**Background**

Biology laboratories wash, stain and mix samples in shallow dishes, often for hours or overnight. They need a benchtop digital orbital shaker with a platform. It moves the dishes round a small flat circle without turning them, at a set speed, continuously or for a set time.

**Goals**

- Orbit diameter between 3 and 5 mm, the same at every point of the platform.
- Speed adjustable from 150 to 700 rpm, in continuous duty.
- Carry 2 kg of ware and liquid. The largest item is a glass dish 200 mm across and 32 mm high. Flat floor for ware: at least 200 × 200 mm.
- Loose glassware stays in place up to 500 rpm. Above that, users must be able to tie it down.
- Show speed and remaining time together; set each directly, by gloved hand.
- Catch 300 ml of spilled liquid with the 200 mm dish in place and the machine at rest. The soiled surfaces come off without tools.

**Constraints**

- 3,000 machines a year.
- Bench space: at most 340 mm wide and 400 mm deep, including everything that moves. The surface that takes the dishes lies at most 120 mm above the bench.
- Mass without ware: at most 10 kg.
- The machine must not creep over a clean, dry bench at any speed, empty or loaded.
- It must stand level on a bench that is 4 mm out of true.
- Surroundings 5 to 40 °C. Protection IP21. Wiped with alcohol or detergent.
- Mains 100 to 240 V, 50/60 Hz, through an IEC 60320 C14 inlet. Any metal that a mains fault could reach must be earthed, moving metal included.
- A nine-pin D-sub RS-232 socket for a laboratory computer.

# The design

## What a small circle at 700 rpm asks

I take a 4 mm orbit, the middle of the range, and size the drive for 800 rpm so that 700, where the controls stop, has margin. The throw is 2 mm, so the acceleration at 800 rpm is 83.8² × 0.002 = 14 m/s², or 1.4 g. No loose dish stays on by friction at that. At 500 rpm it is 5.5 m/s², which needs a friction coefficient of 0.56. A rubber floor can offer that; painted metal is unlikely to. A 5 mm orbit would need 0.70.

The empty moving parts come to about 1.8 kg (an estimate; the table's sheet alone is 0.9 kg). With 2 kg of ware, 3.8 kg × 14 m/s² = 53 N swings round the machine 13 times a second. That force, more than the weight of the ware, shapes the design.

## Three cranks keep the platform from turning

One crank moves the platform but lets it spin. A second crank stops the spin, yet the linkage can flip when both throws lie along their line of centres, and the platform can tip about that line. Three equal cranks, not in line, cure both. They stand at (0, 60) and (±68, −28) mm, the first driven and the others idling.

Each shaft is C45 steel and runs in two 608 bearings in the chassis, with a third on its pin. If the table jams, 0.18 N m on the 2 mm throw puts 90 N on the pin. At the lower shoulder that gives 90 × 21.5 / 41 = 47 MPa. Three times that, for the notch of the groove there, is 141 MPa, against a yield of about 305 for normalised C45.

Three cranks only run freely if their centres agree. The carrier's bearing seats are therefore 0.12 mm oversize. The bearings are bonded in while the carrier sits on the cranks, so they take up the cranks' own spacing.

## A belt, and a flywheel over its own bearings

The crank needs about 120 N mm at full load and 800 rpm (an estimate). A motor directly on the shaft would have to give all of that at 800 rpm, and would add its height to the crank's. A V-belt from a 28 mm to a 100 mm pulley brings it down to 120 / 3.57 = 34 N mm plus belt losses, at 2,860 rpm. A flat 43 mm brushless motor rated at 45 N mm and 3,200 rpm does this from beside the crank.

The large pulley is hollow underneath and fits over the bearing boss, so belt and bearings share the same height. Its hub is pressed over a key onto the shaft. The motor's plate slides 10 mm out to tension the belt and 15 mm in to fit it.

## Balance for a load that changes

The flywheel pulley carries 6.6 kg mm of counterweight opposite the pin. On a 2 mm throw that balances 3.3 kg. With 2 kg of ware, 0.5 kg × 14 = 7 N is left over. With the tray empty it is 1.5 kg × 14 = 21 N the other way. Balancing the empty platform would move the large remainder to the full load, which also sits highest and rocks the feet hardest.

Weight and rubber feet take the rest, so the chassis is cast iron. Its 5 mm floor alone weighs about 3.4 kg. In aluminium it would weigh 1.3 kg, and the machine would grip the bench that much less.

## Four moving posts through a drip-proof cover

The platform must be joined to the drive through the cover. Bellows round the posts would flex 336,000 times in eight hours at 700 rpm. I leave open holes instead. Each 10 mm post passes through a 17 mm hole with a collar 4 mm high, which leaves 1.5 mm at the closest point of the orbit. A 32 mm rubber slinger above the collar overhangs it all round. A porch with a gutter leads spills past the mains inlet, and a small hood covers the switch.

The posts are bare stainless steel because they also earth the table. A loop of extra-flexible wire carries the earth from chassis to carrier, since greased bearings cannot be relied on for that. Serrated washers in unpainted dimples finish the path.

## A tray that lifts off

The table is 1.5 mm sheet steel with folded skirts. An aluminium tray sits on it, with four slotted tabs that drop over thumbscrews. Two turns free it. At 0.3 N m an M4 thumbscrew clamps with about 300 / (0.2 × 4) = 375 N. At a friction coefficient of 0.1 the four hold 4 × 375 × 0.1 = 150 N, against 35 N of sideways pull from a 2.5 kg tray and load.

A nitrile rubber mat lines floor and walls in one piece, because the tray's folded corners would leak. The tray's rim has notches and four corner holes for elastic cords.

## Controls and supply

Two displays lie behind one window on a panel sloped at 22°. Two knobs, 60 mm apart, set speed and time; pressing a knob starts or stops. Raised rims under the knobs keep drips out of the shaft holes. A bought 24 V, 30 W supply feeds the control board.

## Making 3,000 a year

- **Moulded:** cover, knobs, end caps and screw caps. This asks for even walls and draft. The cover needs one slide, for the switch hood.
- **Sand cast:** chassis and flywheel pulley, with stock on the machined faces. The chassis' three bearing seats are bored in one set-up.
- **Die cast:** the aluminium carrier, ribbed and open downward, then bored.
- **Turned:** shafts and posts.
- **Cut and folded sheet:** table, tray, rear panel and switch bracket; the motor plate stays flat.
- **Pressed in rubber:** the mat, and the foot pads round their stems.
- **Bought:** bearings, belt, motor, supply, inlet, switch, sockets, displays, encoders, fasteners, cable ties and elastic cords.

## Order of assembly

1. Feet and lower bearings go into the chassis, then the driven shaft with its flywheel, and the idlers.
2. Motor and belt follow, then supply, control board, rear panel, switch and wiring, with a cable tie round the mains leads close to their ends at the supply and another at the switch.
3. The carrier, with its posts and freshly bonded bearings, drops onto the pins and is screwed down.
4. The cover, with its panel board plugged in, goes over the posts.
5. The slingers go on after the cover, since they are wider than its holes. Table, tray, thumbscrews and mat come last.

## Check against the brief

- **Orbit 3 to 5 mm:** met, 4 mm at every point.
- **150 to 700 rpm:** met on torque by the estimate, 34 N mm plus belt losses against 45 at 800 rpm; steadiness at low speed and continuous running to be tested.
- **2 kg of ware, floor 200 × 200 mm:** met; the platform is designed for 25 N, which in the table, taken as a flat strip 170 mm wide between the posts, gives 25 × 190 / 4 / 64 = 19 MPa against at least 140 for DC01, and the flat floor is about 242 × 221 mm.
- **Loose ware to 500 rpm:** to be tested; it needs a friction coefficient of 0.56. Faster runs need elastic cords; a set is packed with each machine, at a small cost, and their hold is to be tested too.
- **Display and setting:** met in the layout, one display and one knob each. The knobs are 31.5 mm across, with 28.5 mm between them for gloved fingers; a trial with gloves is still to be made.
- **300 ml spill:** met; the mat holds about 0.88 litre, less 0.47 for the dish, so 0.41.
- **Tool-free removal:** met; the thumbscrews turn by hand, and the mat lies loose in the tray.
- **340 × 400 mm:** met, 307 × 356 mm over the switch hood and the rear thumbscrews at the end of their orbit.
- **Surface at 120 mm:** met, 103 mm, or 109 with the feet run out.
- **10 kg:** met, 8.1 kg.
- **No creeping:** to be tested, and the weakest point. Empty at 800 rpm, 21 N against 79 N of weight needs a coefficient of 0.27. With rocking counted I estimate 0.4, and up to 0.6 for a tall, heavy load. One fixed counterweight cannot suit every load. A machine that creeps overnight can fall off the bench, so the controls stop at 700 rpm, which is all the brief asks; that brings the 0.6 down to 0.6 × (700 / 800)² = 0.46. If the feet slip below that, they need a grippier rubber or the chassis more iron, for which the 10 kg limit leaves 1.9 kg.
- **4 mm levelling:** met; five turns of a foot give 6 mm.
- **IP21:** finger access to belt and live parts met: the widest opening at a post is under 6 mm, against a test finger of 12, and the washers on the shaft ends leave 3 mm in the holes underneath, where only turning screw heads can be touched; drip test to be done.
- **Temperature and wiping:** to be tested.
- **Mains and serial connections:** met in the parts, a C14 inlet, a 100–240 V supply and a wired nine-pin D-sub socket; the exchange of data with a computer is to be tested.
- **Earthing:** the path is complete up to the table, through which alone a fault could reach the painted tray; the cranks have only their greased bearings to earth them; that, the path's resistance and the life of the flexing loop are to be tested. Grease can insulate, so the mains leads are tied together close to their ends at the supply and at the switch, so that one that comes loose cannot reach the cranks or flywheel.

Two further trade-offs remain. A new belt means taking off table, cover and carrier. The platform also stops anywhere on its circle.

To the buyer: the model that follows shows neither the ties at the ends of the mains leads nor the cords. The ties go on with the wiring, the cords into the box.

design.py (build123d, millimetres) builds the pieces and their assembly, and ends with product, the parts list, where each made piece names the folder of its shop programs. Its other words: bodies: what moves as one, the first standing still; joins: how the copies of a body hold; joints: a tree, each at 0 in the pose drawn; after: joints that move first; holds_by: the pair that keeps a setting, or hand, or load; loose: taken away before the rest moves; lifted: off the floor for this move; stops: copies that meet at the end of a range; loops: pins that close a linkage; couples: gears, screws, belts and cables; springs: their two ends; order: each copy with the way it comes from, and how far; show: about six seconds of the product at work; comes_out: pulls right out; along: threaded on before the wire is fixed; prop: only held or worked on; in_place: wound, tied or threaded where it sits; carries: the load of its use; yearly: how many are made in a year; spec: the ratings, loads, sizes and flows of such a product; lead: screwed in along its way; harnesses: wires and cables with their ends, holds and runs, cut to length; tolerances: datums, sizes and fits that matter, by piece. Part 1 of 3:

FILE: design.py
"""Benchtop digital orbital shaker with dish tray: 4 mm orbit, 100 to 700 rpm, 2.5 kg."""
from functools import cache
from math import asin, cos, degrees, radians, sin, tan

from build123d import *


# Housing
WIDTH, FRONT, REAR, RIM_Z, TOP_Z = 300, -162, 167, 21, 72
WALL, DRAFT, EDGE_R, FRONT_R, REAR_R = 2.8, 1.5, 2, 14, 8
BULGE, BOW_X, BOW_R, LOBE_R, LOBE_BLEND = 11, -70, 235, 19.5, 4
SLOPE, PANEL_Z, CREASE_R = 22, 47.5, 40
PANEL = Plane((0, FRONT, PANEL_Z), x_dir=(1, 0, 0), z_dir=(0, -sin(radians(SLOPE)), cos(radians(SLOPE))))
KNOBS = [(40, 10), (100, 10)]  # across the panel, up its slope
WINDOW_AT, WINDOW, WINDOW_T, WINDOW_R = (-75, 26.5), (109, 26), 1, 1
DISPLAYS, DISPLAY_VIEW = [(WINDOW_AT[0] + x, WINDOW_AT[1]) for x in (-27, 27)], (43, 15)
ARROW, ARROW_H = [(2, 21.5), (8.5, 24.5), (2, 27.5)], 0.3
WELLS = [(x, y) for y in (-70, 150) for x in (-139, 139)]
WELL_D, WELL_WALL, WELL_FLOOR = 7.8, 1.6, 3  # screw wells under the caps
COLLAR_D, COLLAR_H = 17, 4  # drip collars round the posts
KNOB_RIM_D, KNOB_RIM_H = 18, 2.5  # drip rims under the knobs
SWITCH_Y, SWITCH_Z, SWITCH_NOTCH = -48, 43, (24, 18)  # the housing drops over the mains switch
GUARD_T, GUARD_Z = 1.7, 54  # a rib between the front wells stiffens the top and keeps the panel lead from the carrier
PORCH_OUT, PORCH_WALL, PORCH_LIP, PORCH_SLANT = 8, 2.2, 2.5, 3.5  # hood and gutter over the mains inlet
HOOD_FACE = Plane((-WIDTH / 2 + (SWITCH_Z - RIM_Z) * tan(radians(DRAFT)), SWITCH_Y, SWITCH_Z), x_dir=(0, -1, 0), z_dir=(-cos(radians(DRAFT)), 0, sin(radians(DRAFT))))
HOOD, HOOD_WALL, HOOD_OUT, HOOD_SLANT = (36, 23), 1.8, 5.5, 14
KNOB_D, KNOB_H, KNOB_GAP, KNOB_TOP, KNOB_RIBS = 31.5, 7.3, 1.2, 2.5, 60
KNOB_PLAY, CRUSH, CRUSH_R = 0.05, 0.1, 0.5  # a side
CAP_D, CAP_H = 8.4, 1.4
CAP_PLUG, CAP_BEAD = 4, 0.2

# Table, tray and dish; the cranks point to the front
TABLE_Y, TABLE_Z, TABLE_W, TABLE_D, TABLE_H, TABLE_T = 35, 100, 232, 266, 19, 1.5
SIDE_L, RELIEF_W, RELIEF_D = 244, 2, 5  # flanges behind the end caps
DIMPLE_D, DIMPLE_H, DIMPLE_HOLE = 12, 3, 4.8  # left bare on both faces, to earth the table through its posts
CLINCH_D = 5.4  # hole for an M4 self-clinching nut
EXTRUDED_H = 1.3  # collars that lengthen the M3 threads
END_T, END_H = 4.5, 19.6
END_WALL, END_SCREW_Y = 2, 90
THUMB_X, THUMB_DROP, THUMB_D, THUMB_H, THUMB_NECK, THUMB_RIBS, THUMB_BURIED = 78.5, 9.5, 15.5, 10, 3, 16, 5
TRAY_RIM, TRAY_H, TRAY_T, TRAY_R = (280, 272), 18, 1.2, 4
TRAY_FLOOR, TRAY_FLARE = (248, 226), (70, 58)  # front and rear walls lean further to pass the punch that bends the tabs
NOTCH_W, FRONT_NOTCHES, SIDE_NOTCHES, NOTCH_DEPTHS = 2.6, (40.5, 6), (43, 6), (6, 8)  # pitch and count
CORD_HOLE_D, CORD_HOLE_AT, CORD_EAR = 4, (135.5, 119), 3
TAB_W, TAB_DROP, TAB_RELIEF, TAB_SLOT = 18, 15, 2, 5.2
TAB_PLAY = 0.15  # room for two coats of powder; the tabs spring over the rounded edges of the table
MAT_T = 1.5
DISH_D, DISH_H, DISH_T, DISH_R, DISH_TAPER = 200, 32, 2.2, 4, 1

CHASSIS_GAP, FLOOR_Z, RIB_Z, RIB_T, PAD_Z, CAST_DRAFT, CAST_R = 1.7, 26, 31, 5, 34, 2, 2
FEET = [(x, y) for y in (-128, 125) for x in (-123, 123)]
FOOT_D, FOOT_H, FOOT_CHAMFER, FOOT_BOSS_Z, NUT_H = 40, 9, 3, 36, 4
DATUM_D, DATUM_Z = 18, 20  # machined pads under the chassis, on which the lock nuts bear
STEM_FLANGE_D, STEM_FLANGE_Z, STEM_HEX, STEM_HEX_Z, STEM_TOP = 19, (4.5, 7), 13, 13.5, 35  # the hexagon takes the levelling wrench
EARTH_AT, TIE_H, TIE_FLOOR = (-106, 100), 7, 2
BOND_AT, CARRIER_BOND_AT, CARRIER_TIE_AT = (30, 146), (30, 116), (66, 116)  # a loop of extra-flexible wire earths the carrier past the bearings
FLOOR_TIES = {"inlet": (-131, 98, 0), "switch": (-131, -2, 0), "supply": (-97, -45, 0), "rib": (-90, -90, 20), "front": (-50, -134, 90),
              "port": (-68, 100, 0), "wheel": (-68, 50, 0), "serial": (-40, -8, 30), "motor": (122, -5, 0), "corner": (105, -52, -55), "idler": (62, -57, 90),
              "bond": (CARRIER_TIE_AT[0], BOND_AT[1], 90)}  # x, y, turn

# Drive
THROW = 2
PINS = [(0, 58), (-68, -30), (68, -30)]  # the driven crank, then the idlers
SHAFTS = [(x, y + THROW) for x, y in PINS]
BEARING_BORE, BEARING_D, BEARING_W, RING_D = 8, 22, 7, 12.5  # 608, sealed, clearance C3
# The load runs round the outer rings, so these are fast; the inner rings slide on and are clamped by screws.
SEAT_D = BEARING_D - 0.018  # N6 in the chassis
CARRIER_SEAT_D = BEARING_D + 0.12  # for retaining compound, which cures with the carrier on its cranks: the rings take the cranks' centres
JOURNAL_D = BEARING_BORE - 0.01  # the carrier lifts off by hand for a new belt
SHOULDER_Z, PIN_Z, SUNK = 38, 18, 0.1  # the rings lie just under the faces of their bosses, so that the retaining washers sit flat
SEAT_Z, SEAT_BOSS_D, SEAT_HOLE_D, RETAINER_R, RETAINER_T = SHOULDER_Z + SUNK, 38, 18, 14.5, 0.8
SHAFT_D, SHAFT_STEP_D, SHAFT_COLLAR_D, SHAFT_SHORT = 16, 11, 19.5, 0.4
WHEEL_SEAT_D = SHAFT_D + 0.03  # H7/p6: the flywheel is pressed over its key onto the collar
KEY_W, KEY_L, KEY_Z, KEYWAY = 5, 10, 9.5, (5, 10.3)  # DIN 6885 A; floors in shaft and hub, from the axis
CARRIER_Z, CARRIER_H, CARRIER_T, CARRIER_RIM_Z, CARRIER_THREAD = SHOULDER_Z + PIN_Z - SUNK, 10, 3, 1, 8
RELIEF, LEAD_IN = (1, 0.25), 0.4
SHAFT_COLLAR, SHAFT_BODY_Z, SHAFT_ENDS_Z = (2, 4), PIN_Z - 2, (SHAFT_SHORT - 2 * BEARING_W, PIN_Z + BEARING_W - SHAFT_SHORT)
POST_X, POST_Y, POST_D, POST_NECK_D = 95, 85, 10, 9
POST_FLATS, POST_FLAT_L, POST_SUNK = 8, 3, 2  # two flats in a pocket of the carrier keep a post from turning
POSTS = [(x, TABLE_Y + y) for y in (-POST_Y, POST_Y) for x in (-POST_X, POST_X)]
POST_Z = CARRIER_Z + CARRIER_H - POST_SUNK
POST_L = TABLE_Z - TABLE_T - DIMPLE_H - POST_Z
SLINGER_D, SLINGER_BORE, SLINGER_T, SLINGER_Z = 32, 8.5, 2, 81  # what runs down a post drips off outside its collar
CARRIER_SIDE = [(37, -35), (78, -62), (107, -62), (107, -20), (52, 10), (52, 70), (107, 105), (107, 132)]
THREAD_DEPTH = 8.5  # blind M4 holes
BELT_Z, BELT_W, GROOVE_OUT, GROOVE_IN = 34, 5.3, 1.6, 4.7  # ISO 4183 grooves for a Y-section V-belt
WHEEL_D, PULLEY_D, CENTRES, MOTOR_ANGLE = 100, 28, 92.4, -10  # on a belt of 400; top speed takes 2500 of the motor's 3200 rpm
GROOVE_ANGLE = {WHEEL_D: 36, PULLEY_D: 32}
WHEEL_RIM, WHEEL_WEB, WHEEL_INSIDE_D, WHEEL_HUB_D, WHEEL_NOSE_D = (-5.5, 13), 9, 82, 32, 22
WHEEL_HUB = (SHOULDER_Z + SHAFT_COLLAR[1] - BELT_Z, 18)
WEIGHT_R, WEIGHT_OUT_R = 23, 49  # the counterweight balances 3.3 kg on the throw: most of a full load, which rocks the feet hardest
PULLEY_W, PULLEY_HUB_D, PULLEY_HUB, PULLEY_SCREW = 9, 14, 10, 7.2
MOTOR = Pos(*SHAFTS[0]) * Rot(Z=MOTOR_ANGLE) * Pos(CENTRES, 0)
MOTOR_D, MOTOR_H, MOTOR_SHAFT, MOTOR_FLAT, MOTOR_PILOT, MOTOR_PCD, LEAD_ANGLE = 43, 20, 5, 2, 16, 25, -35
TAKE_UP, SLACK_OFF = 10, 15  # travel of the motor plate, to ISO 155
PLATE_Z, PLATE_T, PLATE, PLATE_SLOT_Y, PLATE_SLOT_W = 45, 2, (38, 84), 34, 4.5
PLATE_SCREWS = [tuple((MOTOR * Pos((TAKE_UP - SLACK_OFF) / 2, y)).position)[:2] for y in (-PLATE_SLOT_Y, PLATE_SLOT_Y)]

# Electrics
BOARD_T = 1.6
PANEL_NETS = ["GND", "+5V", "LIGHT", "LCD_CS", "LCD_WR", "LCD_DATA", "SPEED_A", "SPEED_B", "SPEED_KEY", "TIME_A", "TIME_B", "TIME_KEY"]
MOTOR_NETS = ["U", "V", "W", "GND", "+5V", "HALL1", "HALL2", "HALL3"]
SUPPLY_AT, SUPPLY, SUPPLY_HOLES = (-100, 45), (50.8, 76.2), (44.45, 69.85)  # 2 x 3 inch open frame
SUPPLY_SOCKET_Y, SUPPLY_SOCKET_H = 32, 10  # JST VH
CONTROL_AT, CONTROL, CONTROL_HOLES = (0, -80), (80, 80), (70, 70)
BOARD_SCREWS = [(x + i * w / 2, y + j * d / 2) for (x, y), (w, d) in ((SUPPLY_AT, SUPPLY_HOLES), (CONTROL_AT, CONTROL_HOLES)) for i in (-1, 1) for j in (-1, 1)]
PANEL_BOARD, PANEL_BOARD_DROP, PANEL_SOCKET_X = ((-138, 2), (125, 50)), 9, 5
PILOT_D, PILOT_L, PILOT_BOSS_D, PILOT_BOSS_H = 2.3, 7, 5.6, PANEL_BOARD_DROP - WALL
PANEL_TIE = Pos(50, -87, TOP_Z - WALL - PILOT_BOSS_H)
ON_PANEL_BOARD = PANEL.offset(-PANEL_BOARD_DROP).location
PANEL_SCREWS = [(-133, 13), (20, 13), (70, 13), (120, 13), (-133, 44), (-20, 44), (70, 44)]
DISPLAY = (50, 22, 5.8)
ENCODER_L, ENCODER_SHAFT, ENCODER_FLAT, PUSH = 15, 6, 4.5, 0.5  # EC11 with flatted shaft
BACK_AT, BACK_W, BACK_H, BACK_HOLES = (-80, REAR - WALL - CHASSIS_GAP, 29), 96, 39, (-42, 42)
BACK_T, BACK_FOOT, BACK_HOLE_Y, BACK_SEAT_R = 1.5, 15, -10, 5.5  # of the rear panel and the switch bracket alike
BRACKET_W, BRACKET_H, BRACKET_HOLES = 48, 27, (7, 19)
SWITCH_AT, SWITCH_HOLE = (-9.5, SWITCH_Z - BACK_AT[2]), (19.4, 12.9)  # cut-out for a 21 x 15 snap-in rocker in sheet of 1.25 to 2
BACK, BRACKET = Pos(*BACK_AT), Pos(WALL + CHASSIS_GAP - WIDTH / 2, SWITCH_Y - SWITCH_AT[0], BACK_AT[2]) * Rot(Z=90)
SHEET_SEATS = [(place, (width + 2, 2 * BACK_FOOT + 3)) for place, width in ((BACK, BACK_W), (BRACKET, BRACKET_W))]
NOTCH_Z = BACK_AT[2] + BACK_H - 2
BACK_SCREWS = [tuple((place * Pos(x, BACK_HOLE_Y)).position)[:2] for place, holes in ((BACK, BACK_HOLES), (BRACKET, BRACKET_HOLES)) for x in holes]
INLET_AT, INLET_HOLE = (-18, 20), (31.5, 27.5)  # IEC 60320 C14 with fuse drawer
SERIAL_AT, SERIAL_HOLE, SERIAL_PITCH = (20, 21), (19.3, 11), 25  # D-sub 9
UP = (Align.CENTER, Align.CENTER, Align.MIN)
DOWN = (Align.CENTER, Align.CENTER, Align.MAX)


def lean(height, angle):
    return height * tan(radians(angle))


@cache
def plan(inset=0):
    """The housing's outline at its rim: a bow under the displays and a lobe under each knob."""
    with BuildSketch() as outline:
        with Locations((0, FRONT)):
            Rectangle(WIDTH, REAR - FRONT, align=(Align.CENTER, Align.MIN))
        with Locations((-WIDTH / 2, FRONT)):
            Rectangle(WIDTH / 2 + BOW_X, BULGE, align=(Align.MIN, Align.MIN), mode=Mode.SUBTRACT)
        with BuildSketch(mode=Mode.PRIVATE) as bow:
            with Locations((BOW_X, FRONT - BULGE + BOW_R)):
                Circle(BOW_R)
            with Locations((0, FRONT)):
                Rectangle(WIDTH, 4 * BULGE, mode=Mode.INTERSECT)
        add(bow.sketch)
        with Locations(*[(x, FRONT - BULGE + LOBE_R) for x, _ in KNOBS]):
            Circle(LOBE_R)
        fillet([v for v in outline.vertices() if abs(v.X) < WIDTH / 2 - 1 and abs(v.Y - FRONT) < 0.01], LOBE_BLEND)
        fillet([v for v in outline.vertices() if abs(v.X) > WIDTH / 2 - 1 and v.Y < 0], FRONT_R)
        fillet(outline.vertices().group_by(Axis.Y)[-1], REAR_R)
        if inset:
            offset(amount=-inset)
    return outline.sketch


def housing_form(inset):
    """The drafted body under its sloping panel and flat top."""
    face = PANEL.offset(-inset).origin
    crease = face.Y + (TOP_Z - inset - face.Z) / tan(radians(SLOPE))
    with BuildPart() as form:
        with BuildSketch(Plane.XY.offset(RIM_Z)):
            add(plan(inset))
        extrude(amount=TOP_Z, taper=DRAFT)
        with BuildSketch(Plane.YZ) as side:
            Polygon((face.Y - 20, 0), (REAR + 1, 0), (REAR + 1, TOP_Z - inset), (crease, TOP_Z - inset), (face.Y - 20, face.Z - lean(20, SLOPE)), align=None)
            fillet(side.vertices().sort_by_distance((crease, TOP_Z))[0], CREASE_R - inset)
        extrude(amount=WIDTH, both=True, mode=Mode.INTERSECT)
        top = [f for f in form.faces() if f.normal_at().Z > 0.5]
        fillet([e for f in top for e in f.edges() if sum(e in g.edges() for g in top) == 1], 1 if inset else EDGE_R)
    return form.part


def porch():
    """Its gutter leads spills past the inlet, down the outside of its cheeks"""
    wall, out, roof = REAR - 2, REAR + PORCH_OUT, NOTCH_Z + PORCH_WALL
    top = roof + PORCH_LIP
    with BuildPart() as block:
        with BuildSketch(Plane.YZ):
            Polygon((wall, RIM_Z), (out + lean(top - RIM_Z, PORCH_SLANT), RIM_Z), (out, top), (out - 1.6, top), (out - 1.8, roof), (wall, roof), align=None)
        extrude(amount=WIDTH, both=True)
        with BuildSketch(Plane.XZ):
            with Locations((BACK_AT[0], RIM_Z)):
                Trapezoid(BACK_W - 2 + 2 * PORCH_WALL, TOP_Z - RIM_Z, 87, align=(Align.CENTER, Align.MIN))
        extrude(amount=-2 * REAR, mode=Mode.INTERSECT)
    return block.part


@cache
def housing_outside():
    with BuildPart() as outside:
        add(housing_form(0))
        with BuildSketch(PANEL):
            with Locations(*KNOBS):
                Circle(KNOB_RIM_D / 2)
        extrude(amount=KNOB_RIM_H, taper=SLOPE + 3)
        with BuildSketch(PANEL.offset(-WINDOW_T)):
            with Locations(WINDOW_AT):
                RectangleRounded(WINDOW[0] + 0.4, WINDOW[1] + 0.4, WINDOW_R)
        extrude(amount=2 * WINDOW_T, taper=-SLOPE - 3, mode=Mode.SUBTRACT)
        with BuildSketch(PANEL.offset(-WALL)):
            with Locations(*DISPLAYS):
                RectangleRounded(*DISPLAY_VIEW, 0.3)
            with Locations(*KNOBS):
                Circle(4)
        extrude(amount=WALL + KNOB_RIM_H, taper=-SLOPE - 3, mode=Mode.SUBTRACT)
        with BuildSketch(PANEL):
            with Locations(*KNOBS):
                Polygon(*ARROW, align=None)
                Polygon(*[(-x, y) for x, y in ARROW[::-1]], align=None)
        extrude(amount=ARROW_H, taper=SLOPE + 8)
        with Locations(*[(x, y + THROW, TOP_Z) for x, y in POSTS]):
            Cone(COLLAR_D / 2 + 2.2, COLLAR_D / 2 + 2, COLLAR_H, align=UP)
            with Locations((0, 0, -WALL)):
                Cone(COLLAR_D / 2, COLLAR_D / 2 + 0.2, COLLAR_H + WALL, align=UP, mode=Mode.SUBTRACT)
        depth = TOP_Z - PAD_Z - WELL_FLOOR
        with Locations(*[(x, y, TOP_Z) for x, y in WELLS]):
            Cone(WELL_D / 2 - lean(depth, 0.52), WELL_D / 2, depth, align=DOWN, mode=Mode.SUBTRACT)
            Cylinder(1.9, TOP_Z - PAD_Z, align=DOWN, mode=Mode.SUBTRACT)
        with BuildPart() as hood:  # keeps drips off the mains switch
            with BuildSketch(HOOD_FACE):
                RectangleRounded(*HOOD, 3)
            extrude(amount=2 * HOOD_OUT, taper=2.5)
            with BuildSketch(HOOD_FACE):
                RectangleRounded(*[size - 2 * HOOD_WALL - 0.6 for size in HOOD], 1)
            extrude(amount=2 * HOOD_OUT, taper=-2.2, mode=Mode.SUBTRACT)
            split(bisect_by=Plane(HOOD_FACE.location * Pos(0, 0, HOOD_OUT) * Rot(X=HOOD_SLANT)), keep=Keep.BOTTOM)
        add(porch())
    return outside.part


@cache
def panel_boss():
    """Its up-slope side follows the mould's pull"""
    tail = lean(PILOT_L, SLOPE + 1)
    with BuildPart() as boss:
        for z, length, width in ((0, 0.1, PILOT_BOSS_D), (PILOT_L, tail, PILOT_BOSS_D + 0.2)):
            with BuildSketch(Pos(0, length / 2, z)):
                SlotCenterToCenter(length, width, rotation=90)
        loft(ruled=True)
    return boss.part


@cache
def housing_room():
    """The hollow, less the bosses that stand in it"""
    with BuildPart() as room:
        add(housing_form(WALL))
        for x, y in WELLS:
            with BuildSketch(Plane.XY.offset(TOP_Z)):
                with Locations((x, y)):
                    Circle(WELL_D / 2 + WELL_WALL)
                    with Locations((5.5 if x > 0 else -5.5, 0)):
                        Rectangle(8, 2.2)
            extrude(amount=PAD_Z - TOP_Z, taper=0.55, mode=Mode.SUBTRACT)
        with BuildSketch(Plane.XY.offset(TOP_Z - WALL)):
            with Locations((0, WELLS[1][1])):
                Rectangle(2 * WELLS[1][0], GUARD_T)
        extrude(amount=GUARD_Z - TOP_Z + WALL, taper=0.55, mode=Mode.SUBTRACT)
        for at in PANEL_SCREWS:
            add(ON_PANEL_BOARD * Pos(*at) * panel_boss(), mode=Mode.SUBTRACT)
        with Locations(PANEL_TIE):
            Cone(PILOT_BOSS_D / 2, PILOT_BOSS_D / 2 + 0.1, PILOT_L, align=UP, mode=Mode.SUBTRACT)
            Cone(PILOT_D / 2 + 0.04, PILOT_D / 2 - 0.04, PILOT_L, align=UP)
    return room.part


def rear_notch():
    """Over the rear panel"""
    with BuildSketch(Plane.XZ.offset(-REAR)) as notch:
        with Locations((BACK_AT[0], RIM_Z)):
            Trapezoid(BACK_W - 2, NOTCH_Z - RIM_Z, 87, align=(Align.CENTER, Align.MIN))
        fillet(notch.vertices().group_by(Axis.Y)[-1], 2)
    return notch.sketch


@cache
def housing_moulding():
    with BuildPart() as housing:
        add(housing_outside())
        add(housing_room(), mode=Mode.SUBTRACT)
        with BuildSketch(Plane.YZ.offset(-WIDTH / 2)):
            with Locations((SWITCH_Y, SWITCH_Z + SWITCH_NOTCH[1] / 2)):
                RectangleRounded(SWITCH_NOTCH[0], SWITCH_Z, 1, align=(Align.CENTER, Align.MAX))
        extrude(amount=2 * HOOD_OUT, both=True, mode=Mode.SUBTRACT)
        extrude(rear_notch(), 1.5 * PORCH_OUT, both=True, mode=Mode.SUBTRACT)
    return housing.part


def make_housing():
    with BuildPart() as housing:
        add(housing_moulding())
        with Locations(ON_PANEL_BOARD), Locations(*PANEL_SCREWS):  # pilots drilled square to the board
            Cylinder(PILOT_D / 2, PILOT_L, align=UP, mode=Mode.SUBTRACT)
    return housing.part


def make_window():
    with BuildPart() as window:
        with BuildSketch():
            RectangleRounded(*WINDOW, WINDOW_R)
        extrude(amount=WINDOW_T)
    return window.part


@cache
def knob_outside():
    r = KNOB_D / 2
    with BuildPart() as knob:
        with BuildSketch():
            Polygon(*[Vector(r - 0.55 * (k % 3 == 0), 0).rotate(Axis.Z, 120 * k / KNOB_RIBS) for k in range(3 * KNOB_RIBS)], align=None)
        extrude(amount=KNOB_H, taper=1)
        with BuildSketch(Plane.XZ):
            Polygon((r - 1.5, KNOB_H), (r + 0.5, KNOB_H - 1.6), (r + 0.5, KNOB_H), align=None)
        revolve(axis=Axis.Z, mode=Mode.SUBTRACT)
    return knob.part


def knob_bore(grow):
    """For a 6 mm flatted shaft"""
    with BuildSketch() as bore:
        Circle(ENCODER_SHAFT / 2 + grow)
        with Locations((0, ENCODER_FLAT - ENCODER_SHAFT / 2 + grow)):
            Rectangle(KNOB_D, KNOB_D, align=(Align.CENTER, Align.MIN), mode=Mode.SUBTRACT)
    return bore.sketch


def make_knob():
    depth, rib = KNOB_H - KNOB_TOP, CRUSH_R - CRUSH
    with BuildPart() as knob:
        add(knob_outside())
        Cone(KNOB_D / 2 - 2.1, KNOB_D / 2 - 2.3, depth, align=UP, mode=Mode.SUBTRACT)
        extrude(knob_bore(1.3), depth, taper=-1)
        fillet(knob.faces().filter_by(Plane.XY).filter_by_position(Axis.Z, depth - 0.1, depth + 0.1).edges(), 0.5)
        with BuildSketch():  # four crush ribs grip the shaft
            add(knob_bore(KNOB_PLAY))
            with PolarLocations(ENCODER_SHAFT / 2 + rib, 2, 225, 180):
                Circle(CRUSH_R, mode=Mode.SUBTRACT)
            with Locations((0, ENCODER_FLAT - ENCODER_SHAFT / 2 + rib)), GridLocations(3, 0, 2, 1):
                Circle(CRUSH_R, mode=Mode.SUBTRACT)
        extrude(amount=depth, mode=Mode.SUBTRACT)
        extrude(knob_bore(0.4), 0.8, taper=35, mode=Mode.SUBTRACT)
    return knob.part


def make_screw_cap():
    with BuildPart() as cap:
        with BuildSketch(Plane.XZ):
            with BuildLine():
                Polyline((0, -0.2), (1.9, -0.2), (2, -CAP_PLUG), (WELL_D / 2 - 0.4, -CAP_PLUG), (WELL_D / 2 + CAP_BEAD, 1.2 - CAP_PLUG), (WELL_D / 2 - 0.05, 2 - CAP_PLUG), (WELL_D / 2, 0),
                         (CAP_D / 2, 0), (CAP_D / 2 - 0.05, 0.6))
                TangentArc((0, CAP_H), (CAP_D / 2 - 0.05, 0.6), tangent=(1, 0))
                Line((0, CAP_H), (0, -0.2))
            make_face()
        revolve(axis=Axis.Z)
    return cap.part


def make_table():
    """Top face at z = 0."""
    t = TABLE_T
    with BuildPart() as table:
        for plane, span, length in ((Plane.YZ, TABLE_D, TABLE_W), (Plane.XZ, TABLE_W, SIDE_L)):
            with BuildSketch(plane) as section:
                Rectangle(span, TABLE_H, align=(Align.CENTER, Align.MAX))
                fillet(section.vertices().group_by(Axis.Y)[-1], 2 * t)
                with Locations((0, -t)):
                    RectangleRounded(span - 2 * t, 2 * TABLE_H, t, align=(Align.CENTER, Align.MAX), mode=Mode.SUBTRACT)
            extrude(amount=length / 2, both=True)
            if plane == Plane.YZ:
                with GridLocations(TABLE_W, 0, 2, 1):
                    Box(2 * RELIEF_D - RELIEF_W, SIDE_L + 2 * RELIEF_W, t, align=DOWN, mode=Mode.SUBTRACT)
        with BuildSketch():
            with GridLocations(TABLE_W, SIDE_L + RELIEF_W, 2, 2):
                SlotOverall(2 * RELIEF_D, RELIEF_W)
        extrude(amount=-t, mode=Mode.SUBTRACT)
        with GridLocations(2 * POST_X, 2 * POST_Y, 2, 2):  # dimples keep the screw heads under the tray
            with Locations((0, 0, -t)):
                Cone(DIMPLE_D / 2, DIMPLE_D / 2 + DIMPLE_H, DIMPLE_H, align=DOWN)
            Cone(DIMPLE_D / 2, DIMPLE_D / 2 + DIMPLE_H, DIMPLE_H, align=DOWN, mode=Mode.SUBTRACT)
            Hole(DIMPLE_HOLE / 2)
        with Locations(Plane.XZ), Locations((-THUMB_X, -THUMB_DROP), (THUMB_X, -THUMB_DROP)):
            Hole(CLINCH_D / 2)
        with Locations(Plane.YZ), Locations((-END_SCREW_Y, -THUMB_DROP), (END_SCREW_Y, -THUMB_DROP)):
            with Locations(*[(0, 0, i * (TABLE_W / 2 - t - EXTRUDED_H / 2)) for i in (-1, 1)]):
                Cylinder((3 + t) / 2, EXTRUDED_H)
            Hole(1.5)
    return table.part


@cache
def end_cap_outside():
    with BuildPart() as cap:
        with BuildSketch():
            with Locations((0, THUMB_DROP - TABLE_H - 1)):
                RectangleRounded(TABLE_D + 1, END_H, 3.5, align=(Align.CENTER, Align.MIN))
        extrude(amount=END_T, taper=1.5)
        fillet(cap.edges().group_by(Axis.Z)[-1], 2.5)
        with Locations((0, 0, END_T)), GridLocations(2 * END_SCREW_Y, 0, 2, 1):
            Cone(3.1, 3.2, END_T - END_WALL, align=DOWN, mode=Mode.SUBTRACT)
            Hole(1.8)
    return cap.part


def make_end_cap():
    """Lies against the table at z = 0; x runs along the table's side."""
    with BuildPart() as cap:
        add(end_cap_outside())
        with BuildSketch():  # cored out
            with Locations((0, THUMB_DROP - TABLE_H - 1 + END_WALL)):
                RectangleRounded(TABLE_D + 1 - 2 * END_WALL, END_H - 2 * END_WALL, 1.5, align=(Align.CENTER, Align.MIN))
            with GridLocations(2 * END_SCREW_Y, 0, 2, 1):
                Circle(4.8, mode=Mode.SUBTRACT)
        hollow = extrude(amount=END_T - END_WALL, taper=1.5, mode=Mode.PRIVATE)
        add(hollow.fillet(0.6, hollow.edges().group_by(Axis.Z)[-1]), mode=Mode.SUBTRACT)
    return cap.part


# The tray's bends have an inside radius of one thickness; these are the flats between them, along x and along y.
TRAY_SETBACK = [lean(2 * TRAY_T, flare / 2) for flare in TRAY_FLARE]
TRAY_WALL = [(TRAY_H - TRAY_T) / sin(radians(flare)) - 1.5 * setback for flare, setback in zip(TRAY_FLARE, TRAY_SETBACK)]
TRAY_BOTTOM = [size / 2 - setback for size, setback in zip(TRAY_FLOOR, TRAY_SETBACK)]
TRAY_TOP = [half + wall * cos(radians(flare)) for half, wall, flare in zip(TRAY_BOTTOM, TRAY_WALL, TRAY_FLARE)]
TRAY_LIP = [half + 3 * TRAY_T * sin(radians(flare)) for half, flare in zip(TRAY_TOP, TRAY_FLARE)]
TAB_ROOT = TABLE_D / 2 + TAB_PLAY - TRAY_T - TRAY_LIP[1]
TAB_L = TRAY_H - 2 * TRAY_T + TAB_DROP


def tray_wall(k):
    """k = 0: front and rear; k = 1: the sides."""
    with BuildSketch() as wall:
        Polygon((-TRAY_BOTTOM[k], 0), (TRAY_BOTTOM[k], 0), (TRAY_TOP[k], TRAY_WALL[1 - k]), (-TRAY_TOP[k], TRAY_WALL[1 - k]), align=None)
    return wall.sketch


def tray_flange(k):
    width = TRAY_RIM[1 - k] / 2 - TRAY_LIP[1 - k]
    pitch, count = (FRONT_NOTCHES, SIDE_NOTCHES)[k]
    with BuildSketch() as flange:
        Rectangle(2 * (TRAY_TOP[k] + k * CORD_EAR), width, align=(Align.CENTER, Align.MIN))
        fillet(flange.vertices().group_by(Axis.Y)[-1], TRAY_R)
        with Locations((0, width)), GridLocations(pitch, 0, count, 1):
            SlotOverall(2 * NOTCH_DEPTHS[k], NOTCH_W, rotation=90, mode=Mode.SUBTRACT)
        if k:
            with Locations((0, CORD_HOLE_AT[0] - TRAY_LIP[0])), GridLocations(2 * CORD_HOLE_AT[1], 0, 2, 1):
                Circle(CORD_HOLE_D / 2, mode=Mode.SUBTRACT)
        else:
            with Locations((-THUMB_X, width), (THUMB_X, width)):
                Rectangle(TAB_W, 2 * (width - TAB_ROOT), mode=Mode.SUBTRACT)
                with GridLocations(TAB_W + TAB_RELIEF, 0, 2, 1):
                    SlotOverall(2 * (width - TAB_ROOT + TAB_RELIEF), TAB_RELIEF, rotation=90, mode=Mode.SUBTRACT)
    return flange.sketch


def tray_tab():
    """Its open slot drops over the thumbscrew"""
    with BuildSketch() as tab:
        Rectangle(TAB_W, TAB_L, align=(Align.CENTER, Align.MIN))
        fillet(tab.vertices().group_by(Axis.Y)[-1], TRAY_R)
        with Locations((0, TAB_L)):
            SlotOverall(2 * (TAB_DROP - THUMB_DROP + 0.5) + TAB_SLOT, TAB_SLOT, rotation=90, mode=Mode.SUBTRACT)
    return tab.sketch


def fold(start, length, angle):
    """A bend of the tray along the x axis of start, and the place where the next flat begins."""
    pivot = Pos(0, 0, 2 * TRAY_T if angle > 0 else -TRAY_T)
    with BuildPart() as bend:
        with BuildSketch(Plane.XZ):
            Rectangle(length, TRAY_T, align=(Align.CENTER, Align.MIN))
        revolve(axis=Axis(pivot.position, (1 if angle > 0 else -1, 0, 0)), revolution_arc=abs(angle))
    return start * bend.part, start * pivot * Rot(X=angle) * pivot.inverse()


def make_tray():
    """Underside at z = 0."""
    with BuildPart() as tray:
        Box(2 * TRAY_BOTTOM[0], 2 * TRAY_BOTTOM[1], TRAY_T, align=UP)
        for side in range(4):
            k = side % 2
            heel, wall = fold(Rot(Z=90 * side) * Pos(0, TRAY_BOTTOM[1 - k]), 2 * TRAY_BOTTOM[k], TRAY_FLARE[1 - k])
            lip, flange = fold(wall * Pos(0, TRAY_WALL[1 - k]), 2 * TRAY_TOP[k], -TRAY_FLARE[1 - k])
            add([heel, lip])
            extrude(wall * tray_wall(k), TRAY_T)
            extrude(flange * tray_flange(k), TRAY_T)
            for x in () if k else (-THUMB_X, THUMB_X):
                knee, tab = fold(flange * Pos(x, TAB_ROOT), TAB_W, -90)
                add(knee)
                extrude(tab * tray_tab(), TRAY_T)
    return tray.part


def mat_form(inset):
    with BuildPart() as form:
        for z, r in ((inset, 4), (TRAY_H - TRAY_T, 9)):
            with BuildSketch(Plane.XY.offset(z)):
                RectangleRounded(*[size - 2 * lean(TRAY_T + inset, flare / 2) + 2 * lean(z - inset, 90 - flare) - 0.4 for size, flare in zip(TRAY_FLOOR, TRAY_FLARE)], r - inset)
        loft(ruled=True)
        fillet(form.edges().group_by(Axis.Z)[0], 2.5 - inset)
    return form.part


def make_mat():
    with BuildPart() as mat:
        add(mat_form(0))
        add(mat_form(MAT_T), mode=Mode.SUBTRACT)
    return mat.part


def make_dish():
    r = DISH_D / 2
    with BuildPart() as dish:
        with BuildSketch(Plane.XZ) as section:
            Polygon((0, 0), (r - DISH_TAPER, 0), (r, DISH_H), (r - DISH_T, DISH_H), (r - DISH_TAPER - DISH_T, DISH_T), (0, DISH_T), align=None)
            fillet(section.vertices().sort_by_distance((r, 0))[0], DISH_R + DISH_T / 2)
            fillet(section.vertices().sort_by_distance((r - DISH_TAPER - DISH_T, DISH_T))[0], DISH_R - DISH_T / 2)
            fillet(section.vertices().group_by(Axis.Y)[-1], 0.8)
        revolve(axis=Axis.Z)
    return dish.part


@cache
def thumbscrew_outside():
    r = THUMB_D / 2
    with BuildPart() as head:
        Cone(4.7, 5, THUMB_NECK, align=UP)
        with Locations((0, 0, THUMB_NECK)):
            Cone(r - 0.5, r - 0.7, THUMB_H - THUMB_NECK, align=UP)
        fillet(head.edges().group_by(Axis.Z)[-1], 1)
        with Locations((0, 0, THUMB_NECK)), PolarLocations(r - 0.8, THUMB_RIBS):
            Cone(0.8, 0.7, THUMB_H - THUMB_NECK - 1.5, align=UP)
    return head.part


def make_thumbscrew_head():
    with BuildPart() as head:
        add(thumbscrew_outside())
        add(Pos(0, 0, THUMB_BURIED) * make_thumbscrew_stud(), mode=Mode.SUBTRACT)
    return head.part


@cache
def foot_outside():
    r = FOOT_D / 2
    with BuildPart() as foot:
        with BuildSketch(Plane.XZ):
            Polygon((0, 1.5), (r - 9, 1.5), (r - 7.5, 0), (r - FOOT_CHAMFER, 0), (r, FOOT_CHAMFER), (r - 0.3, FOOT_H - 1), (11, FOOT_H), (0, FOOT_H), align=None)
        revolve(axis=Axis.Z)
    return foot.part


def make_foot_stem():
    """Its flange lies buried in the pad"""
    low, high = STEM_FLANGE_Z
    with BuildPart() as stem:
        with Locations((0, 0, low)):
            Cylinder(STEM_FLANGE_D / 2, high - low, align=UP)
            Cylinder(4, STEM_TOP - low, align=UP)
        with BuildSketch(Plane.XY.offset(high)):
            RegularPolygon(STEM_HEX / 2, 6, major_radius=False)
        extrude(amount=STEM_HEX_Z - high)
    return stem.part


def make_foot_pad():
    with BuildPart() as pad:
        add(foot_outside())
        add(make_foot_stem(), mode=Mode.SUBTRACT)
    return pad.part


# The chassis' bosses: places, diameter, height of the machined top
BOSSES = [(SHAFTS, SEAT_BOSS_D, SEAT_Z), (PLATE_SCREWS, 16, PLATE_Z), (WELLS, 11, PAD_Z), (BOARD_SCREWS, 8, PAD_Z), ([EARTH_AT, BOND_AT], 14, PAD_Z)]
RETAINERS = [(x + i * RETAINER_R, y) for x, y in SHAFTS for i in (-1, 1)]
# Its blind threads: places, diameter, top, depth
TAPPED = [(PLATE_SCREWS, 4, PLATE_Z, THREAD_DEPTH), ([EARTH_AT], 4, PAD_Z, THREAD_DEPTH),
          (RETAINERS, 3, SEAT_Z, 8), (WELLS + BOARD_SCREWS + [BOND_AT], 3, PAD_Z, 7.7), (BACK_SCREWS, 3, BACK_AT[2], 5.4)]
TAP_DRILL, TAP_RUNOUT = {3: 2.5, 4: 3.3, 8: 6.8}, {3: 0.9, 4: 1.2}


def tapped_hole(d, depth):
    """A blind thread down from z = 0, with its pilot hole and drill point."""
    r, floor = TAP_DRILL[d] / 2, -depth - TAP_RUNOUT[d]
    with BuildPart() as hole:
        with BuildSketch(Plane.XZ):
            Polygon((0, 0), (0, floor - lean(r, 20)), (r, floor), (r, -depth), (d / 2, -depth), (d / 2, 0), align=None)
        revolve(axis=Axis.Z)
    return hole.part


def bearing_seat(d, depth):
    """Down from z = 0, with its lead-in and the hole through its shoulder."""
    with BuildPart() as seat:
        Cone(d / 2, d / 2 + LEAD_IN, LEAD_IN, align=DOWN)
        Cylinder(d / 2, depth, align=DOWN)
        Cylinder(SEAT_HOLE_D / 2, 2 * depth, align=DOWN)
    return seat.part


def chassis_casting(stock=0):
    """Grey iron base and ballast, with stock on the faces that are machined"""
    inset = WALL + CHASSIS_GAP
    with BuildPart() as casting:
        with BuildSketch(Plane.XY.offset(RIM_Z)):
            add(plan(inset))
        extrude(amount=RIB_Z - RIM_Z, taper=CAST_DRAFT)
        with BuildSketch(Plane.XY.offset(RIB_Z)) as bays:
            x, front, rear = WIDTH / 2 - inset - RIB_T, FRONT + inset + RIB_T, REAR - inset - RIB_T
            shelf, shelf_end = WELLS[2][1] - 8, BACK_AT[0] + BACK_W / 2 + 0.5
            Polygon((-x, front), (x, front), (x, shelf), (x - 10, shelf), (x - 10, rear), (shelf_end, rear), (shelf_end, shelf), (-x, shelf), align=None)
            with Locations((0, WELLS[0][1])):
                Rectangle(WIDTH, RIB_T + 1, mode=Mode.SUBTRACT)
            with Locations(*WELLS[:2]):
                Circle(8, mode=Mode.SUBTRACT)
            with Locations(tuple(BRACKET.position)[:2]):
                Rectangle(2 * BACK_FOOT + 11, BRACKET_W + 1, mode=Mode.SUBTRACT)
                Rectangle(2 * BACK_FOOT + 11, BRACKET.position.Y - WELLS[0][1], align=(Align.CENTER, Align.MAX), mode=Mode.SUBTRACT)
            fillet(bays.vertices(), 3)
        extrude(amount=FLOOR_Z - RIB_Z, taper=CAST_DRAFT + 1, mode=Mode.SUBTRACT)
        for places, d, top in BOSSES:
            with Locations(*[(x, y, FLOOR_Z) for x, y in places]):
                Cone(d / 2 + lean(top - FLOOR_Z, CAST_DRAFT), d / 2 - lean(stock, CAST_DRAFT), top + stock - FLOOR_Z, align=UP)
        with Locations(*[(x, y, FLOOR_Z) for x, y in FEET]):
            Cone(9.4, 9, FOOT_BOSS_Z - FLOOR_Z, align=UP)
        with Locations(*[(x, y, RIM_Z) for x, y in FEET]):
            Cone(DATUM_D / 2 - stock / 2, (DATUM_D + RIM_Z - DATUM_Z) / 2, RIM_Z - DATUM_Z + stock, align=DOWN)
        fillet(casting.faces().filter_by(Plane.XY).filter_by_position(Axis.Z, FLOOR_Z - 0.1, FLOOR_Z + 0.1).edges(), CAST_R)
    return casting.part


def make_chassis():
    with BuildPart() as chassis:
        add(chassis_casting())
        for place, size in SHEET_SEATS:
            with BuildSketch(place):
                RectangleRounded(*size, BACK_SEAT_R)
            extrude(amount=RIB_Z - BACK_AT[2], mode=Mode.SUBTRACT)
        with Locations(*[(x, y, SEAT_Z) for x, y in SHAFTS]):
            add(bearing_seat(SEAT_D, 2 * BEARING_W + SUNK), mode=Mode.SUBTRACT)
        with Locations(*FEET):
            Hole(4)
        with Locations(*[at[:2] for at in FLOOR_TIES.values()]):
            Hole(1.5)
        for places, d, top, depth in TAPPED:
            with Locations(*[(x, y, top) for x, y in places]):
                add(tapped_hole(d, depth), mode=Mode.SUBTRACT)
    return chassis.part


def make_shaft():
    """z = 0 is the shoulder on the lower bearings; the pin stands toward -y"""
    low, high = SHAFT_ENDS_Z
    with BuildPart() as shaft:
        with Locations((0, 0, SHAFT_COLLAR[1])):
            Cylinder(SHAFT_COLLAR_D / 2, SHAFT_COLLAR[1] - SHAFT_COLLAR[0], align=DOWN)
            Cylinder(WHEEL_SEAT_D / 2 - RELIEF[1], RELIEF[0], align=UP)
        with Locations((0, 0, SHAFT_BODY_Z)):
            Cylinder(WHEEL_SEAT_D / 2, SHAFT_BODY_Z - SHAFT_COLLAR[1] - RELIEF[0], align=DOWN)
        chamfer(shaft.edges().group_by(Axis.Z)[-1], LEAD_IN)
        for shoulder, step, length in ((Rot(X=180), SHAFT_COLLAR[0], -low), (Pos(0, -THROW, PIN_Z), PIN_Z - SHAFT_BODY_Z, high - PIN_Z)):
            with Locations(shoulder):
                Cylinder(SHAFT_STEP_D / 2, step, align=DOWN)
                Cylinder(JOURNAL_D / 2 - RELIEF[1], RELIEF[0], align=UP)
                with Locations((0, 0, length)):
                    Cylinder(JOURNAL_D / 2, length - RELIEF[0], align=DOWN)
        chamfer(shaft.edges().group_by(Axis.Z)[0] + shaft.edges().group_by(Axis.Z)[-1], LEAD_IN)
        add(Pos(KEYWAY[0], 0, KEY_Z) * make_key(), mode=Mode.SUBTRACT)
        with Locations(Pos(0, -THROW, high), Pos(0, 0, low) * Rot(X=180)):
            add(tapped_hole(4, THREAD_DEPTH), mode=Mode.SUBTRACT)
    return shaft.part


def vee(d, out, inward):
    """The belt's or groove's section about the pitch diameter d, as (r, z)."""
    wide, narrow = BELT_W / 2 + lean(out, GROOVE_ANGLE[d] / 2), BELT_W / 2 - lean(inward, GROOVE_ANGLE[d] / 2)
    return [(d / 2 - inward, -narrow), (d / 2 + out, -wide), (d / 2 + out, wide), (d / 2 - inward, narrow)]


def flywheel_casting(stock=0):
    """z = 0 is the belt's plane; the counterweight lies toward +y, opposite the crank pin"""
    r, inside = WHEEL_D / 2 + GROOVE_OUT + stock, WHEEL_INSIDE_D / 2
    low, top = WHEEL_RIM[0] - stock, WHEEL_RIM[1]
    with BuildPart() as wheel:
        with BuildSketch(Plane.XZ):
            Polygon((0, low), (r, low), (r + (0.6 if stock else 0), top), (0, top), align=None)
        revolve(axis=Axis.Z)
        with BuildSketch(Plane.XY.offset(top)) as weight:
            Circle(WEIGHT_OUT_R)
            Rectangle(WHEEL_D, WHEEL_D, align=(Align.CENTER, Align.MAX), mode=Mode.SUBTRACT)
            Circle(WHEEL_HUB_D / 2)
            fillet(weight.vertices(), 4)
        extrude(amount=WHEEL_HUB[1] + stock - top, taper=CAST_DRAFT)
        deck = wheel.faces().filter_by(Plane.XY).filter_by_position(Axis.Z, top - 0.1, top + 0.1)[0]
        fillet(deck.inner_wires().sort_by(SortBy.LENGTH)[-1].edges(), CAST_R)
        with BuildSketch(Plane.XY.offset(low)) as hollow:
            Circle(inside)
            Rectangle(WHEEL_D, WHEEL_D, align=(Align.CENTER, Align.MIN), mode=Mode.SUBTRACT)
            Circle(WEIGHT_R)
            fillet(hollow.vertices(), 4)
        extrude(amount=WHEEL_WEB - low, taper=CAST_DRAFT, mode=Mode.SUBTRACT)
        fillet(wheel.faces().filter_by(Plane.XY).filter_by_position(Axis.Z, WHEEL_WEB - 0.1, WHEEL_WEB + 0.1).edges(), CAST_R)
        nose = WHEEL_WEB - WHEEL_HUB[0]
        with Locations((0, 0, WHEEL_WEB)):
            Cone(WHEEL_NOSE_D / 2 - stock, WHEEL_NOSE_D / 2 + nose, nose + stock, align=DOWN)
    return wheel.part


def make_flywheel():
    with BuildPart() as wheel:
        add(flywheel_casting())
        with BuildSketch(Plane.XZ):
            Polygon(*vee(WHEEL_D, GROOVE_OUT + 1, GROOVE_IN), align=None)
        revolve(axis=Axis.Z, mode=Mode.SUBTRACT)
        Hole(SHAFT_D / 2)
        with Locations((0, 0, WHEEL_HUB[0])):
            Cone(SHAFT_D / 2 + LEAD_IN, SHAFT_D / 2, LEAD_IN, align=UP, mode=Mode.SUBTRACT)
        Box(KEYWAY[1], KEY_W, WHEEL_HUB[1], align=(Align.MIN, Align.CENTER, Align.MIN), mode=Mode.SUBTRACT)
    return wheel.part


def make_motor_pulley():
    """z = 0 is the belt's plane"""
    with BuildPart() as pulley:
        Cylinder(PULLEY_D / 2 + GROOVE_OUT, PULLEY_W)
        Cylinder(PULLEY_HUB_D / 2, PULLEY_HUB, align=UP)
        with BuildSketch(Plane.XZ):
            Polygon(*vee(PULLEY_D, GROOVE_OUT + 1, GROOVE_IN), align=None)
        revolve(axis=Axis.Z, mode=Mode.SUBTRACT)
        Hole(MOTOR_SHAFT / 2)
        with BuildSketch(Plane.YZ):
            with Locations((0, PULLEY_SCREW)):
                Circle(1.5)
        extrude(amount=PULLEY_HUB_D, mode=Mode.SUBTRACT)
    return pulley.part


def motor_plate_outline():
    with BuildSketch() as outline:
        RectangleRounded(*PLATE, 4)
        Circle(MOTOR_PILOT / 2 + 0.15, mode=Mode.SUBTRACT)
        with PolarLocations(MOTOR_PCD / 2, 3, 90):
            Circle(1.7, mode=Mode.SUBTRACT)
        with GridLocations(0, 2 * PLATE_SLOT_Y, 1, 2):
            SlotCenterToCenter(TAKE_UP + SLACK_OFF, PLATE_SLOT_W, mode=Mode.SUBTRACT)
    return outline.sketch


def make_motor_plate():
    """It slides on its slots to tension the belt"""
    with BuildPart() as plate:
        extrude(motor_plate_outline(), PLATE_T)
    return plate.part


CARRIER_RIBS = [(PINS[0], end) for end in (*PINS[1:], (0, CARRIER_SIDE[-1][1]), *[(i * CARRIER_SIDE[-2][0], CARRIER_SIDE[-2][1] + 9) for i in (-1, 1)])]
TOOLING_HOLES = [(i * x, y) for x, y in ((96, -30), (80, 120)) for i in (-1, 1)]
CARRIER_SCREWS = [(x + i * RETAINER_R, y) for x, y in PINS for i in (-1, 1)]


def carrier_outline():
    with BuildSketch() as outline:
        Polygon(*CARRIER_SIDE, *[(-x, y) for x, y in CARRIER_SIDE[::-1]], align=None)
        fillet(outline.vertices(), 10)
    return outline.sketch


def carrier_bosses():
    with BuildSketch() as bosses:
        with Locations(*PINS):
            Circle(BEARING_D / 2 + 3.3)
            SlotCenterToCenter(2 * RETAINER_R, 7.4)
        with Locations(CARRIER_BOND_AT, CARRIER_TIE_AT):
            Circle(3.7)
    return bosses.sketch


def carrier_outside():
    with BuildPart() as outside:
        with BuildSketch(Plane.XY.offset(CARRIER_RIM_Z)):
            add(carrier_outline())
        extrude(amount=CARRIER_H - CARRIER_RIM_Z, taper=2)
        with BuildSketch(Plane.XY.offset(CARRIER_H)):
            with Locations(*POSTS):
                RectangleRounded(POST_FLATS + 0.8, POST_D + 1, 2)
        extrude(amount=-POST_SUNK, taper=6, mode=Mode.SUBTRACT)
    return outside.part


def carrier_casting(stock=0):
    """A ribbed die casting, open downward; z = 0 is the face of its bearing bosses"""
    roof = CARRIER_H - CARRIER_T
    with BuildPart() as casting:
        add(carrier_outside())
        with BuildSketch(Plane.XY.offset(CARRIER_RIM_Z)):
            add(carrier_outline())
            offset(amount=-2.5)
            for a, b in CARRIER_RIBS:
                SlotArc(Edge.make_line(a, b), 2.2, mode=Mode.SUBTRACT)
            add(carrier_bosses(), mode=Mode.SUBTRACT)
            offset(amount=-1.6)  # in and out again rounds the pockets' corners
            offset(amount=1.6)
        extrude(amount=roof - CARRIER_RIM_Z, taper=4, mode=Mode.SUBTRACT)
        fillet(casting.faces().filter_by(Plane.XY).filter_by_position(Axis.Z, roof - 0.1, roof + 0.1).edges(), 0.8)
        with BuildSketch(Plane.XY.offset(CARRIER_RIM_Z)):
            add(carrier_bosses())
        extrude(amount=-CARRIER_RIM_Z - stock, taper=4)
        with Locations(*[(x, y, roof) for x, y in POSTS]):
            Cone(6, 8, POST_SUNK, align=DOWN)
            with Locations((0, 0, -POST_SUNK)):
                Cone(2.5, 2.35, CARRIER_T, align=UP, mode=Mode.SUBTRACT)
        with Locations(*[(x, y, roof) for x, y in TOOLING_HOLES]):
            Cone(2.55, 2.4, CARRIER_T, align=UP, mode=Mode.SUBTRACT)
    return casting.part


def make_carrier():
    with BuildPart() as carrier:
        add(carrier_casting())
        with Locations(*[Pos(x, y) * Rot(X=180) for x, y in PINS]):
            add(bearing_seat(CARRIER_SEAT_D, BEARING_W + SUNK), mode=Mode.SUBTRACT)
        with Locations(*[Pos(x, y) * Rot(X=180) for x, y in (*CARRIER_SCREWS, CARRIER_BOND_AT, CARRIER_TIE_AT)]):
            CounterBoreHole(TAP_DRILL[3] / 2, 1.5, CARRIER_THREAD)
    return carrier.part


def make_post():
    with BuildPart() as post:
        Cylinder(POST_D / 2, SLINGER_Z - POST_Z, align=UP)
        Cylinder(POST_NECK_D / 2, POST_L, align=UP)
        chamfer(post.edges().group_by(Axis.Z)[0] + post.edges().group_by(Axis.Z)[-1], LEAD_IN)
        with GridLocations(POST_FLATS + POST_D, 0, 2, 1):
            Box(POST_D, POST_D, POST_FLAT_L, align=UP, mode=Mode.SUBTRACT)
        with Locations(Pos(0, 0, POST_L), Rot(X=180)):
            add(tapped_hole(4, THREAD_DEPTH), mode=Mode.SUBTRACT)
    return post.part


def make_slinger():
    return make_ring(SLINGER_BORE, SLINGER_D, SLINGER_T)


def sheet_upright(width, height):
    """The upright leg of an angle from the end of its bend, seen from inside."""
    with BuildSketch() as face:
        with Locations((0, 2 * BACK_T)):
            Rectangle(width, height - 2 * BACK_T, align=(Align.CENTER, Align.MIN))
        fillet(face.vertices().group_by(Axis.Y)[-1], 2)
    return face.sketch

def rear_panel_face():
    with BuildSketch() as face:
        add(sheet_upright(BACK_W, BACK_H))
        with Locations(INLET_AT):
            RectangleRounded(*INLET_HOLE, 0.8, mode=Mode.SUBTRACT)
        with Locations(SERIAL_AT):
            RectangleRounded(*SERIAL_HOLE, 2, mode=Mode.SUBTRACT)
            with GridLocations(SERIAL_PITCH, 0, 2, 1):
                Circle(1.6, mode=Mode.SUBTRACT)
            with GridLocations(0, 22, 1, 2):  # vents
                SlotOverall(28, 2.5, mode=Mode.SUBTRACT)
    return face.sketch


def bracket_face():
    with BuildSketch() as face:
        add(sheet_upright(BRACKET_W, BRACKET_H))
        with Locations(SWITCH_AT):
            RectangleRounded(*SWITCH_HOLE, 0.3, mode=Mode.SUBTRACT)
    return face.sketch


def sheet_foot(width, holes):
    with BuildSketch() as foot:
        with Locations((0, -2 * BACK_T)):
            Rectangle(width, BACK_FOOT - 2 * BACK_T, align=(Align.CENTER, Align.MAX))
        fillet(foot.vertices().group_by(Axis.Y)[0], 3)
        with Locations(*[(x, BACK_HOLE_Y) for x in holes]):
            Circle(1.8, mode=Mode.SUBTRACT)
    return foot.sketch


def sheet_angle(face, width, holes):
    """Its outer corner lies on the x axis."""
    with BuildPart() as angle:
        extrude(sheet_foot(width, holes), BACK_T)
        extrude(Plane.XZ * face, BACK_T)
        with BuildSketch(Plane.YZ):
            with Locations((-2 * BACK_T, 2 * BACK_T)):
                Circle(2 * BACK_T)
                Circle(BACK_T, mode=Mode.SUBTRACT)
                Rectangle(2 * BACK_T, 2 * BACK_T, align=(Align.MIN, Align.MAX), mode=Mode.INTERSECT)
        extrude(amount=width / 2, both=True)
    return angle.part


def make_rear_panel():
    """For the mains inlet and the serial socket"""
    return sheet_angle(rear_panel_face(), BACK_W, BACK_HOLES)


def make_switch_bracket():
    """It keeps the mains switch and its leads on the chassis when the housing is lifted"""
    return sheet_angle(bracket_face(), BRACKET_W, BRACKET_HOLES)


def make_control_board():
    with BuildPart() as board:
        Box(*CONTROL, BOARD_T, align=UP)
        with GridLocations(*CONTROL_HOLES, 2, 2):
            Hole(1.6)
    return board.part


def make_panel_board():
    (x0, y0), (x1, y1) = PANEL_BOARD
    with BuildPart() as board:
        with Locations((x0, y0)):
            Box(x1 - x0, y1 - y0, BOARD_T, align=Align.MIN)
        with Locations(*PANEL_SCREWS):
            Hole(1.6)
        with BuildSketch():  # for the encoders' lugs
            with Locations(*KNOBS), GridLocations(0, 11.2, 1, 2):
                SlotOverall(2.8, 1.5)
        extrude(amount=BOARD_T, mode=Mode.SUBTRACT)
    return board.part


# Bought parts

def make_ring(bore, outside, height):
    with BuildPart() as ring:
        Cylinder(outside / 2, height, align=UP)
        Hole(bore / 2)
    return ring.part


def make_screw(d, length, head_d, head_h, socket=0):
    """With a hexagon socket, or else a cross recess."""
    with BuildPart() as screw:
        Cylinder(head_d / 2, head_h, align=UP)
        fillet(screw.edges().group_by(Axis.Z)[-1], 0.7 * head_h if socket else 0.5 * head_h)
        Cylinder(d / 2, length, align=DOWN)
        with BuildSketch(Plane.XY.offset(head_h)):
            if socket:
                RegularPolygon(socket / 2, 6, major_radius=False)
            else:
                Rectangle(d, 0.7)
                Rectangle(0.7, d)
        extrude(amount=-0.6 * head_h, mode=Mode.SUBTRACT)
    return screw.part


def make_set_screw(d, length):
    with BuildPart() as screw:
        Cylinder(d / 2, length, align=DOWN)
        chamfer(screw.edges().group_by(Axis.Z)[0], 0.12 * d)
        with BuildSketch():
            RegularPolygon(d / 4, 6, major_radius=False)
        extrude(amount=-d / 2, mode=Mode.SUBTRACT)
    return screw.part


def make_hexagon(d, across, height, length=0):
    """A bolt, or without length a nut."""
    with BuildPart() as hexagon:
        with BuildSketch():
            RegularPolygon(across / 2, 6, major_radius=False)
        extrude(amount=height)
        if length:
            Cylinder(d / 2, length, align=DOWN)
        else:
            Hole(d / 2)
    return hexagon.part


def make_thumbscrew_stud():
    return make_hexagon(4, 7, 2.8, 12)


def make_key():
    """It lies as in the shaft, along z."""
    with BuildPart() as key:
        with BuildSketch(Plane.YZ):
            SlotOverall(KEY_L, KEY_W, rotation=90)
        extrude(amount=KEY_W)
    return key.part


def make_jack_screw():
    with BuildPart() as screw:
        add(make_hexagon(2.85, 4.75, 4.5, 5))
        with Locations((0, 0, 4.5)):
            Hole(1.42, 3.5)
    return screw.part


def make_clinch_nut():
    with BuildPart() as nut:
        Cylinder(7.9 / 2, 2, align=UP)
        Cylinder(CLINCH_D / 2, 0.9, align=DOWN)
        Hole(2)
    return nut.part


def make_belt():
    """The flywheel's axis is z; the motor lies along +x."""
    wrap = 90 - degrees(asin((WHEEL_D - PULLEY_D) / 2 / CENTRES))
    big, small = Vector(WHEEL_D / 2, 0).rotate(Axis.Z, wrap), Vector(CENTRES, 0) + Vector(PULLEY_D / 2, 0).rotate(Axis.Z, wrap)
    with BuildPart() as belt:
        with BuildLine() as path:
            CenterArc((0, 0), WHEEL_D / 2, 180, 180 - wrap)
            Line((big.X, -big.Y), (small.X, -small.Y))
            CenterArc((CENTRES, 0), PULLEY_D / 2, -wrap, 2 * wrap)
            Line(small, big)
            CenterArc((0, 0), WHEEL_D / 2, wrap, 180 - wrap)
        with BuildSketch(Plane.XZ):
            Polygon(*[(-r, z) for r, z in vee(WHEEL_D, 1, 3)[::-1]], align=None)
        sweep(path=path.line)
    return belt.part
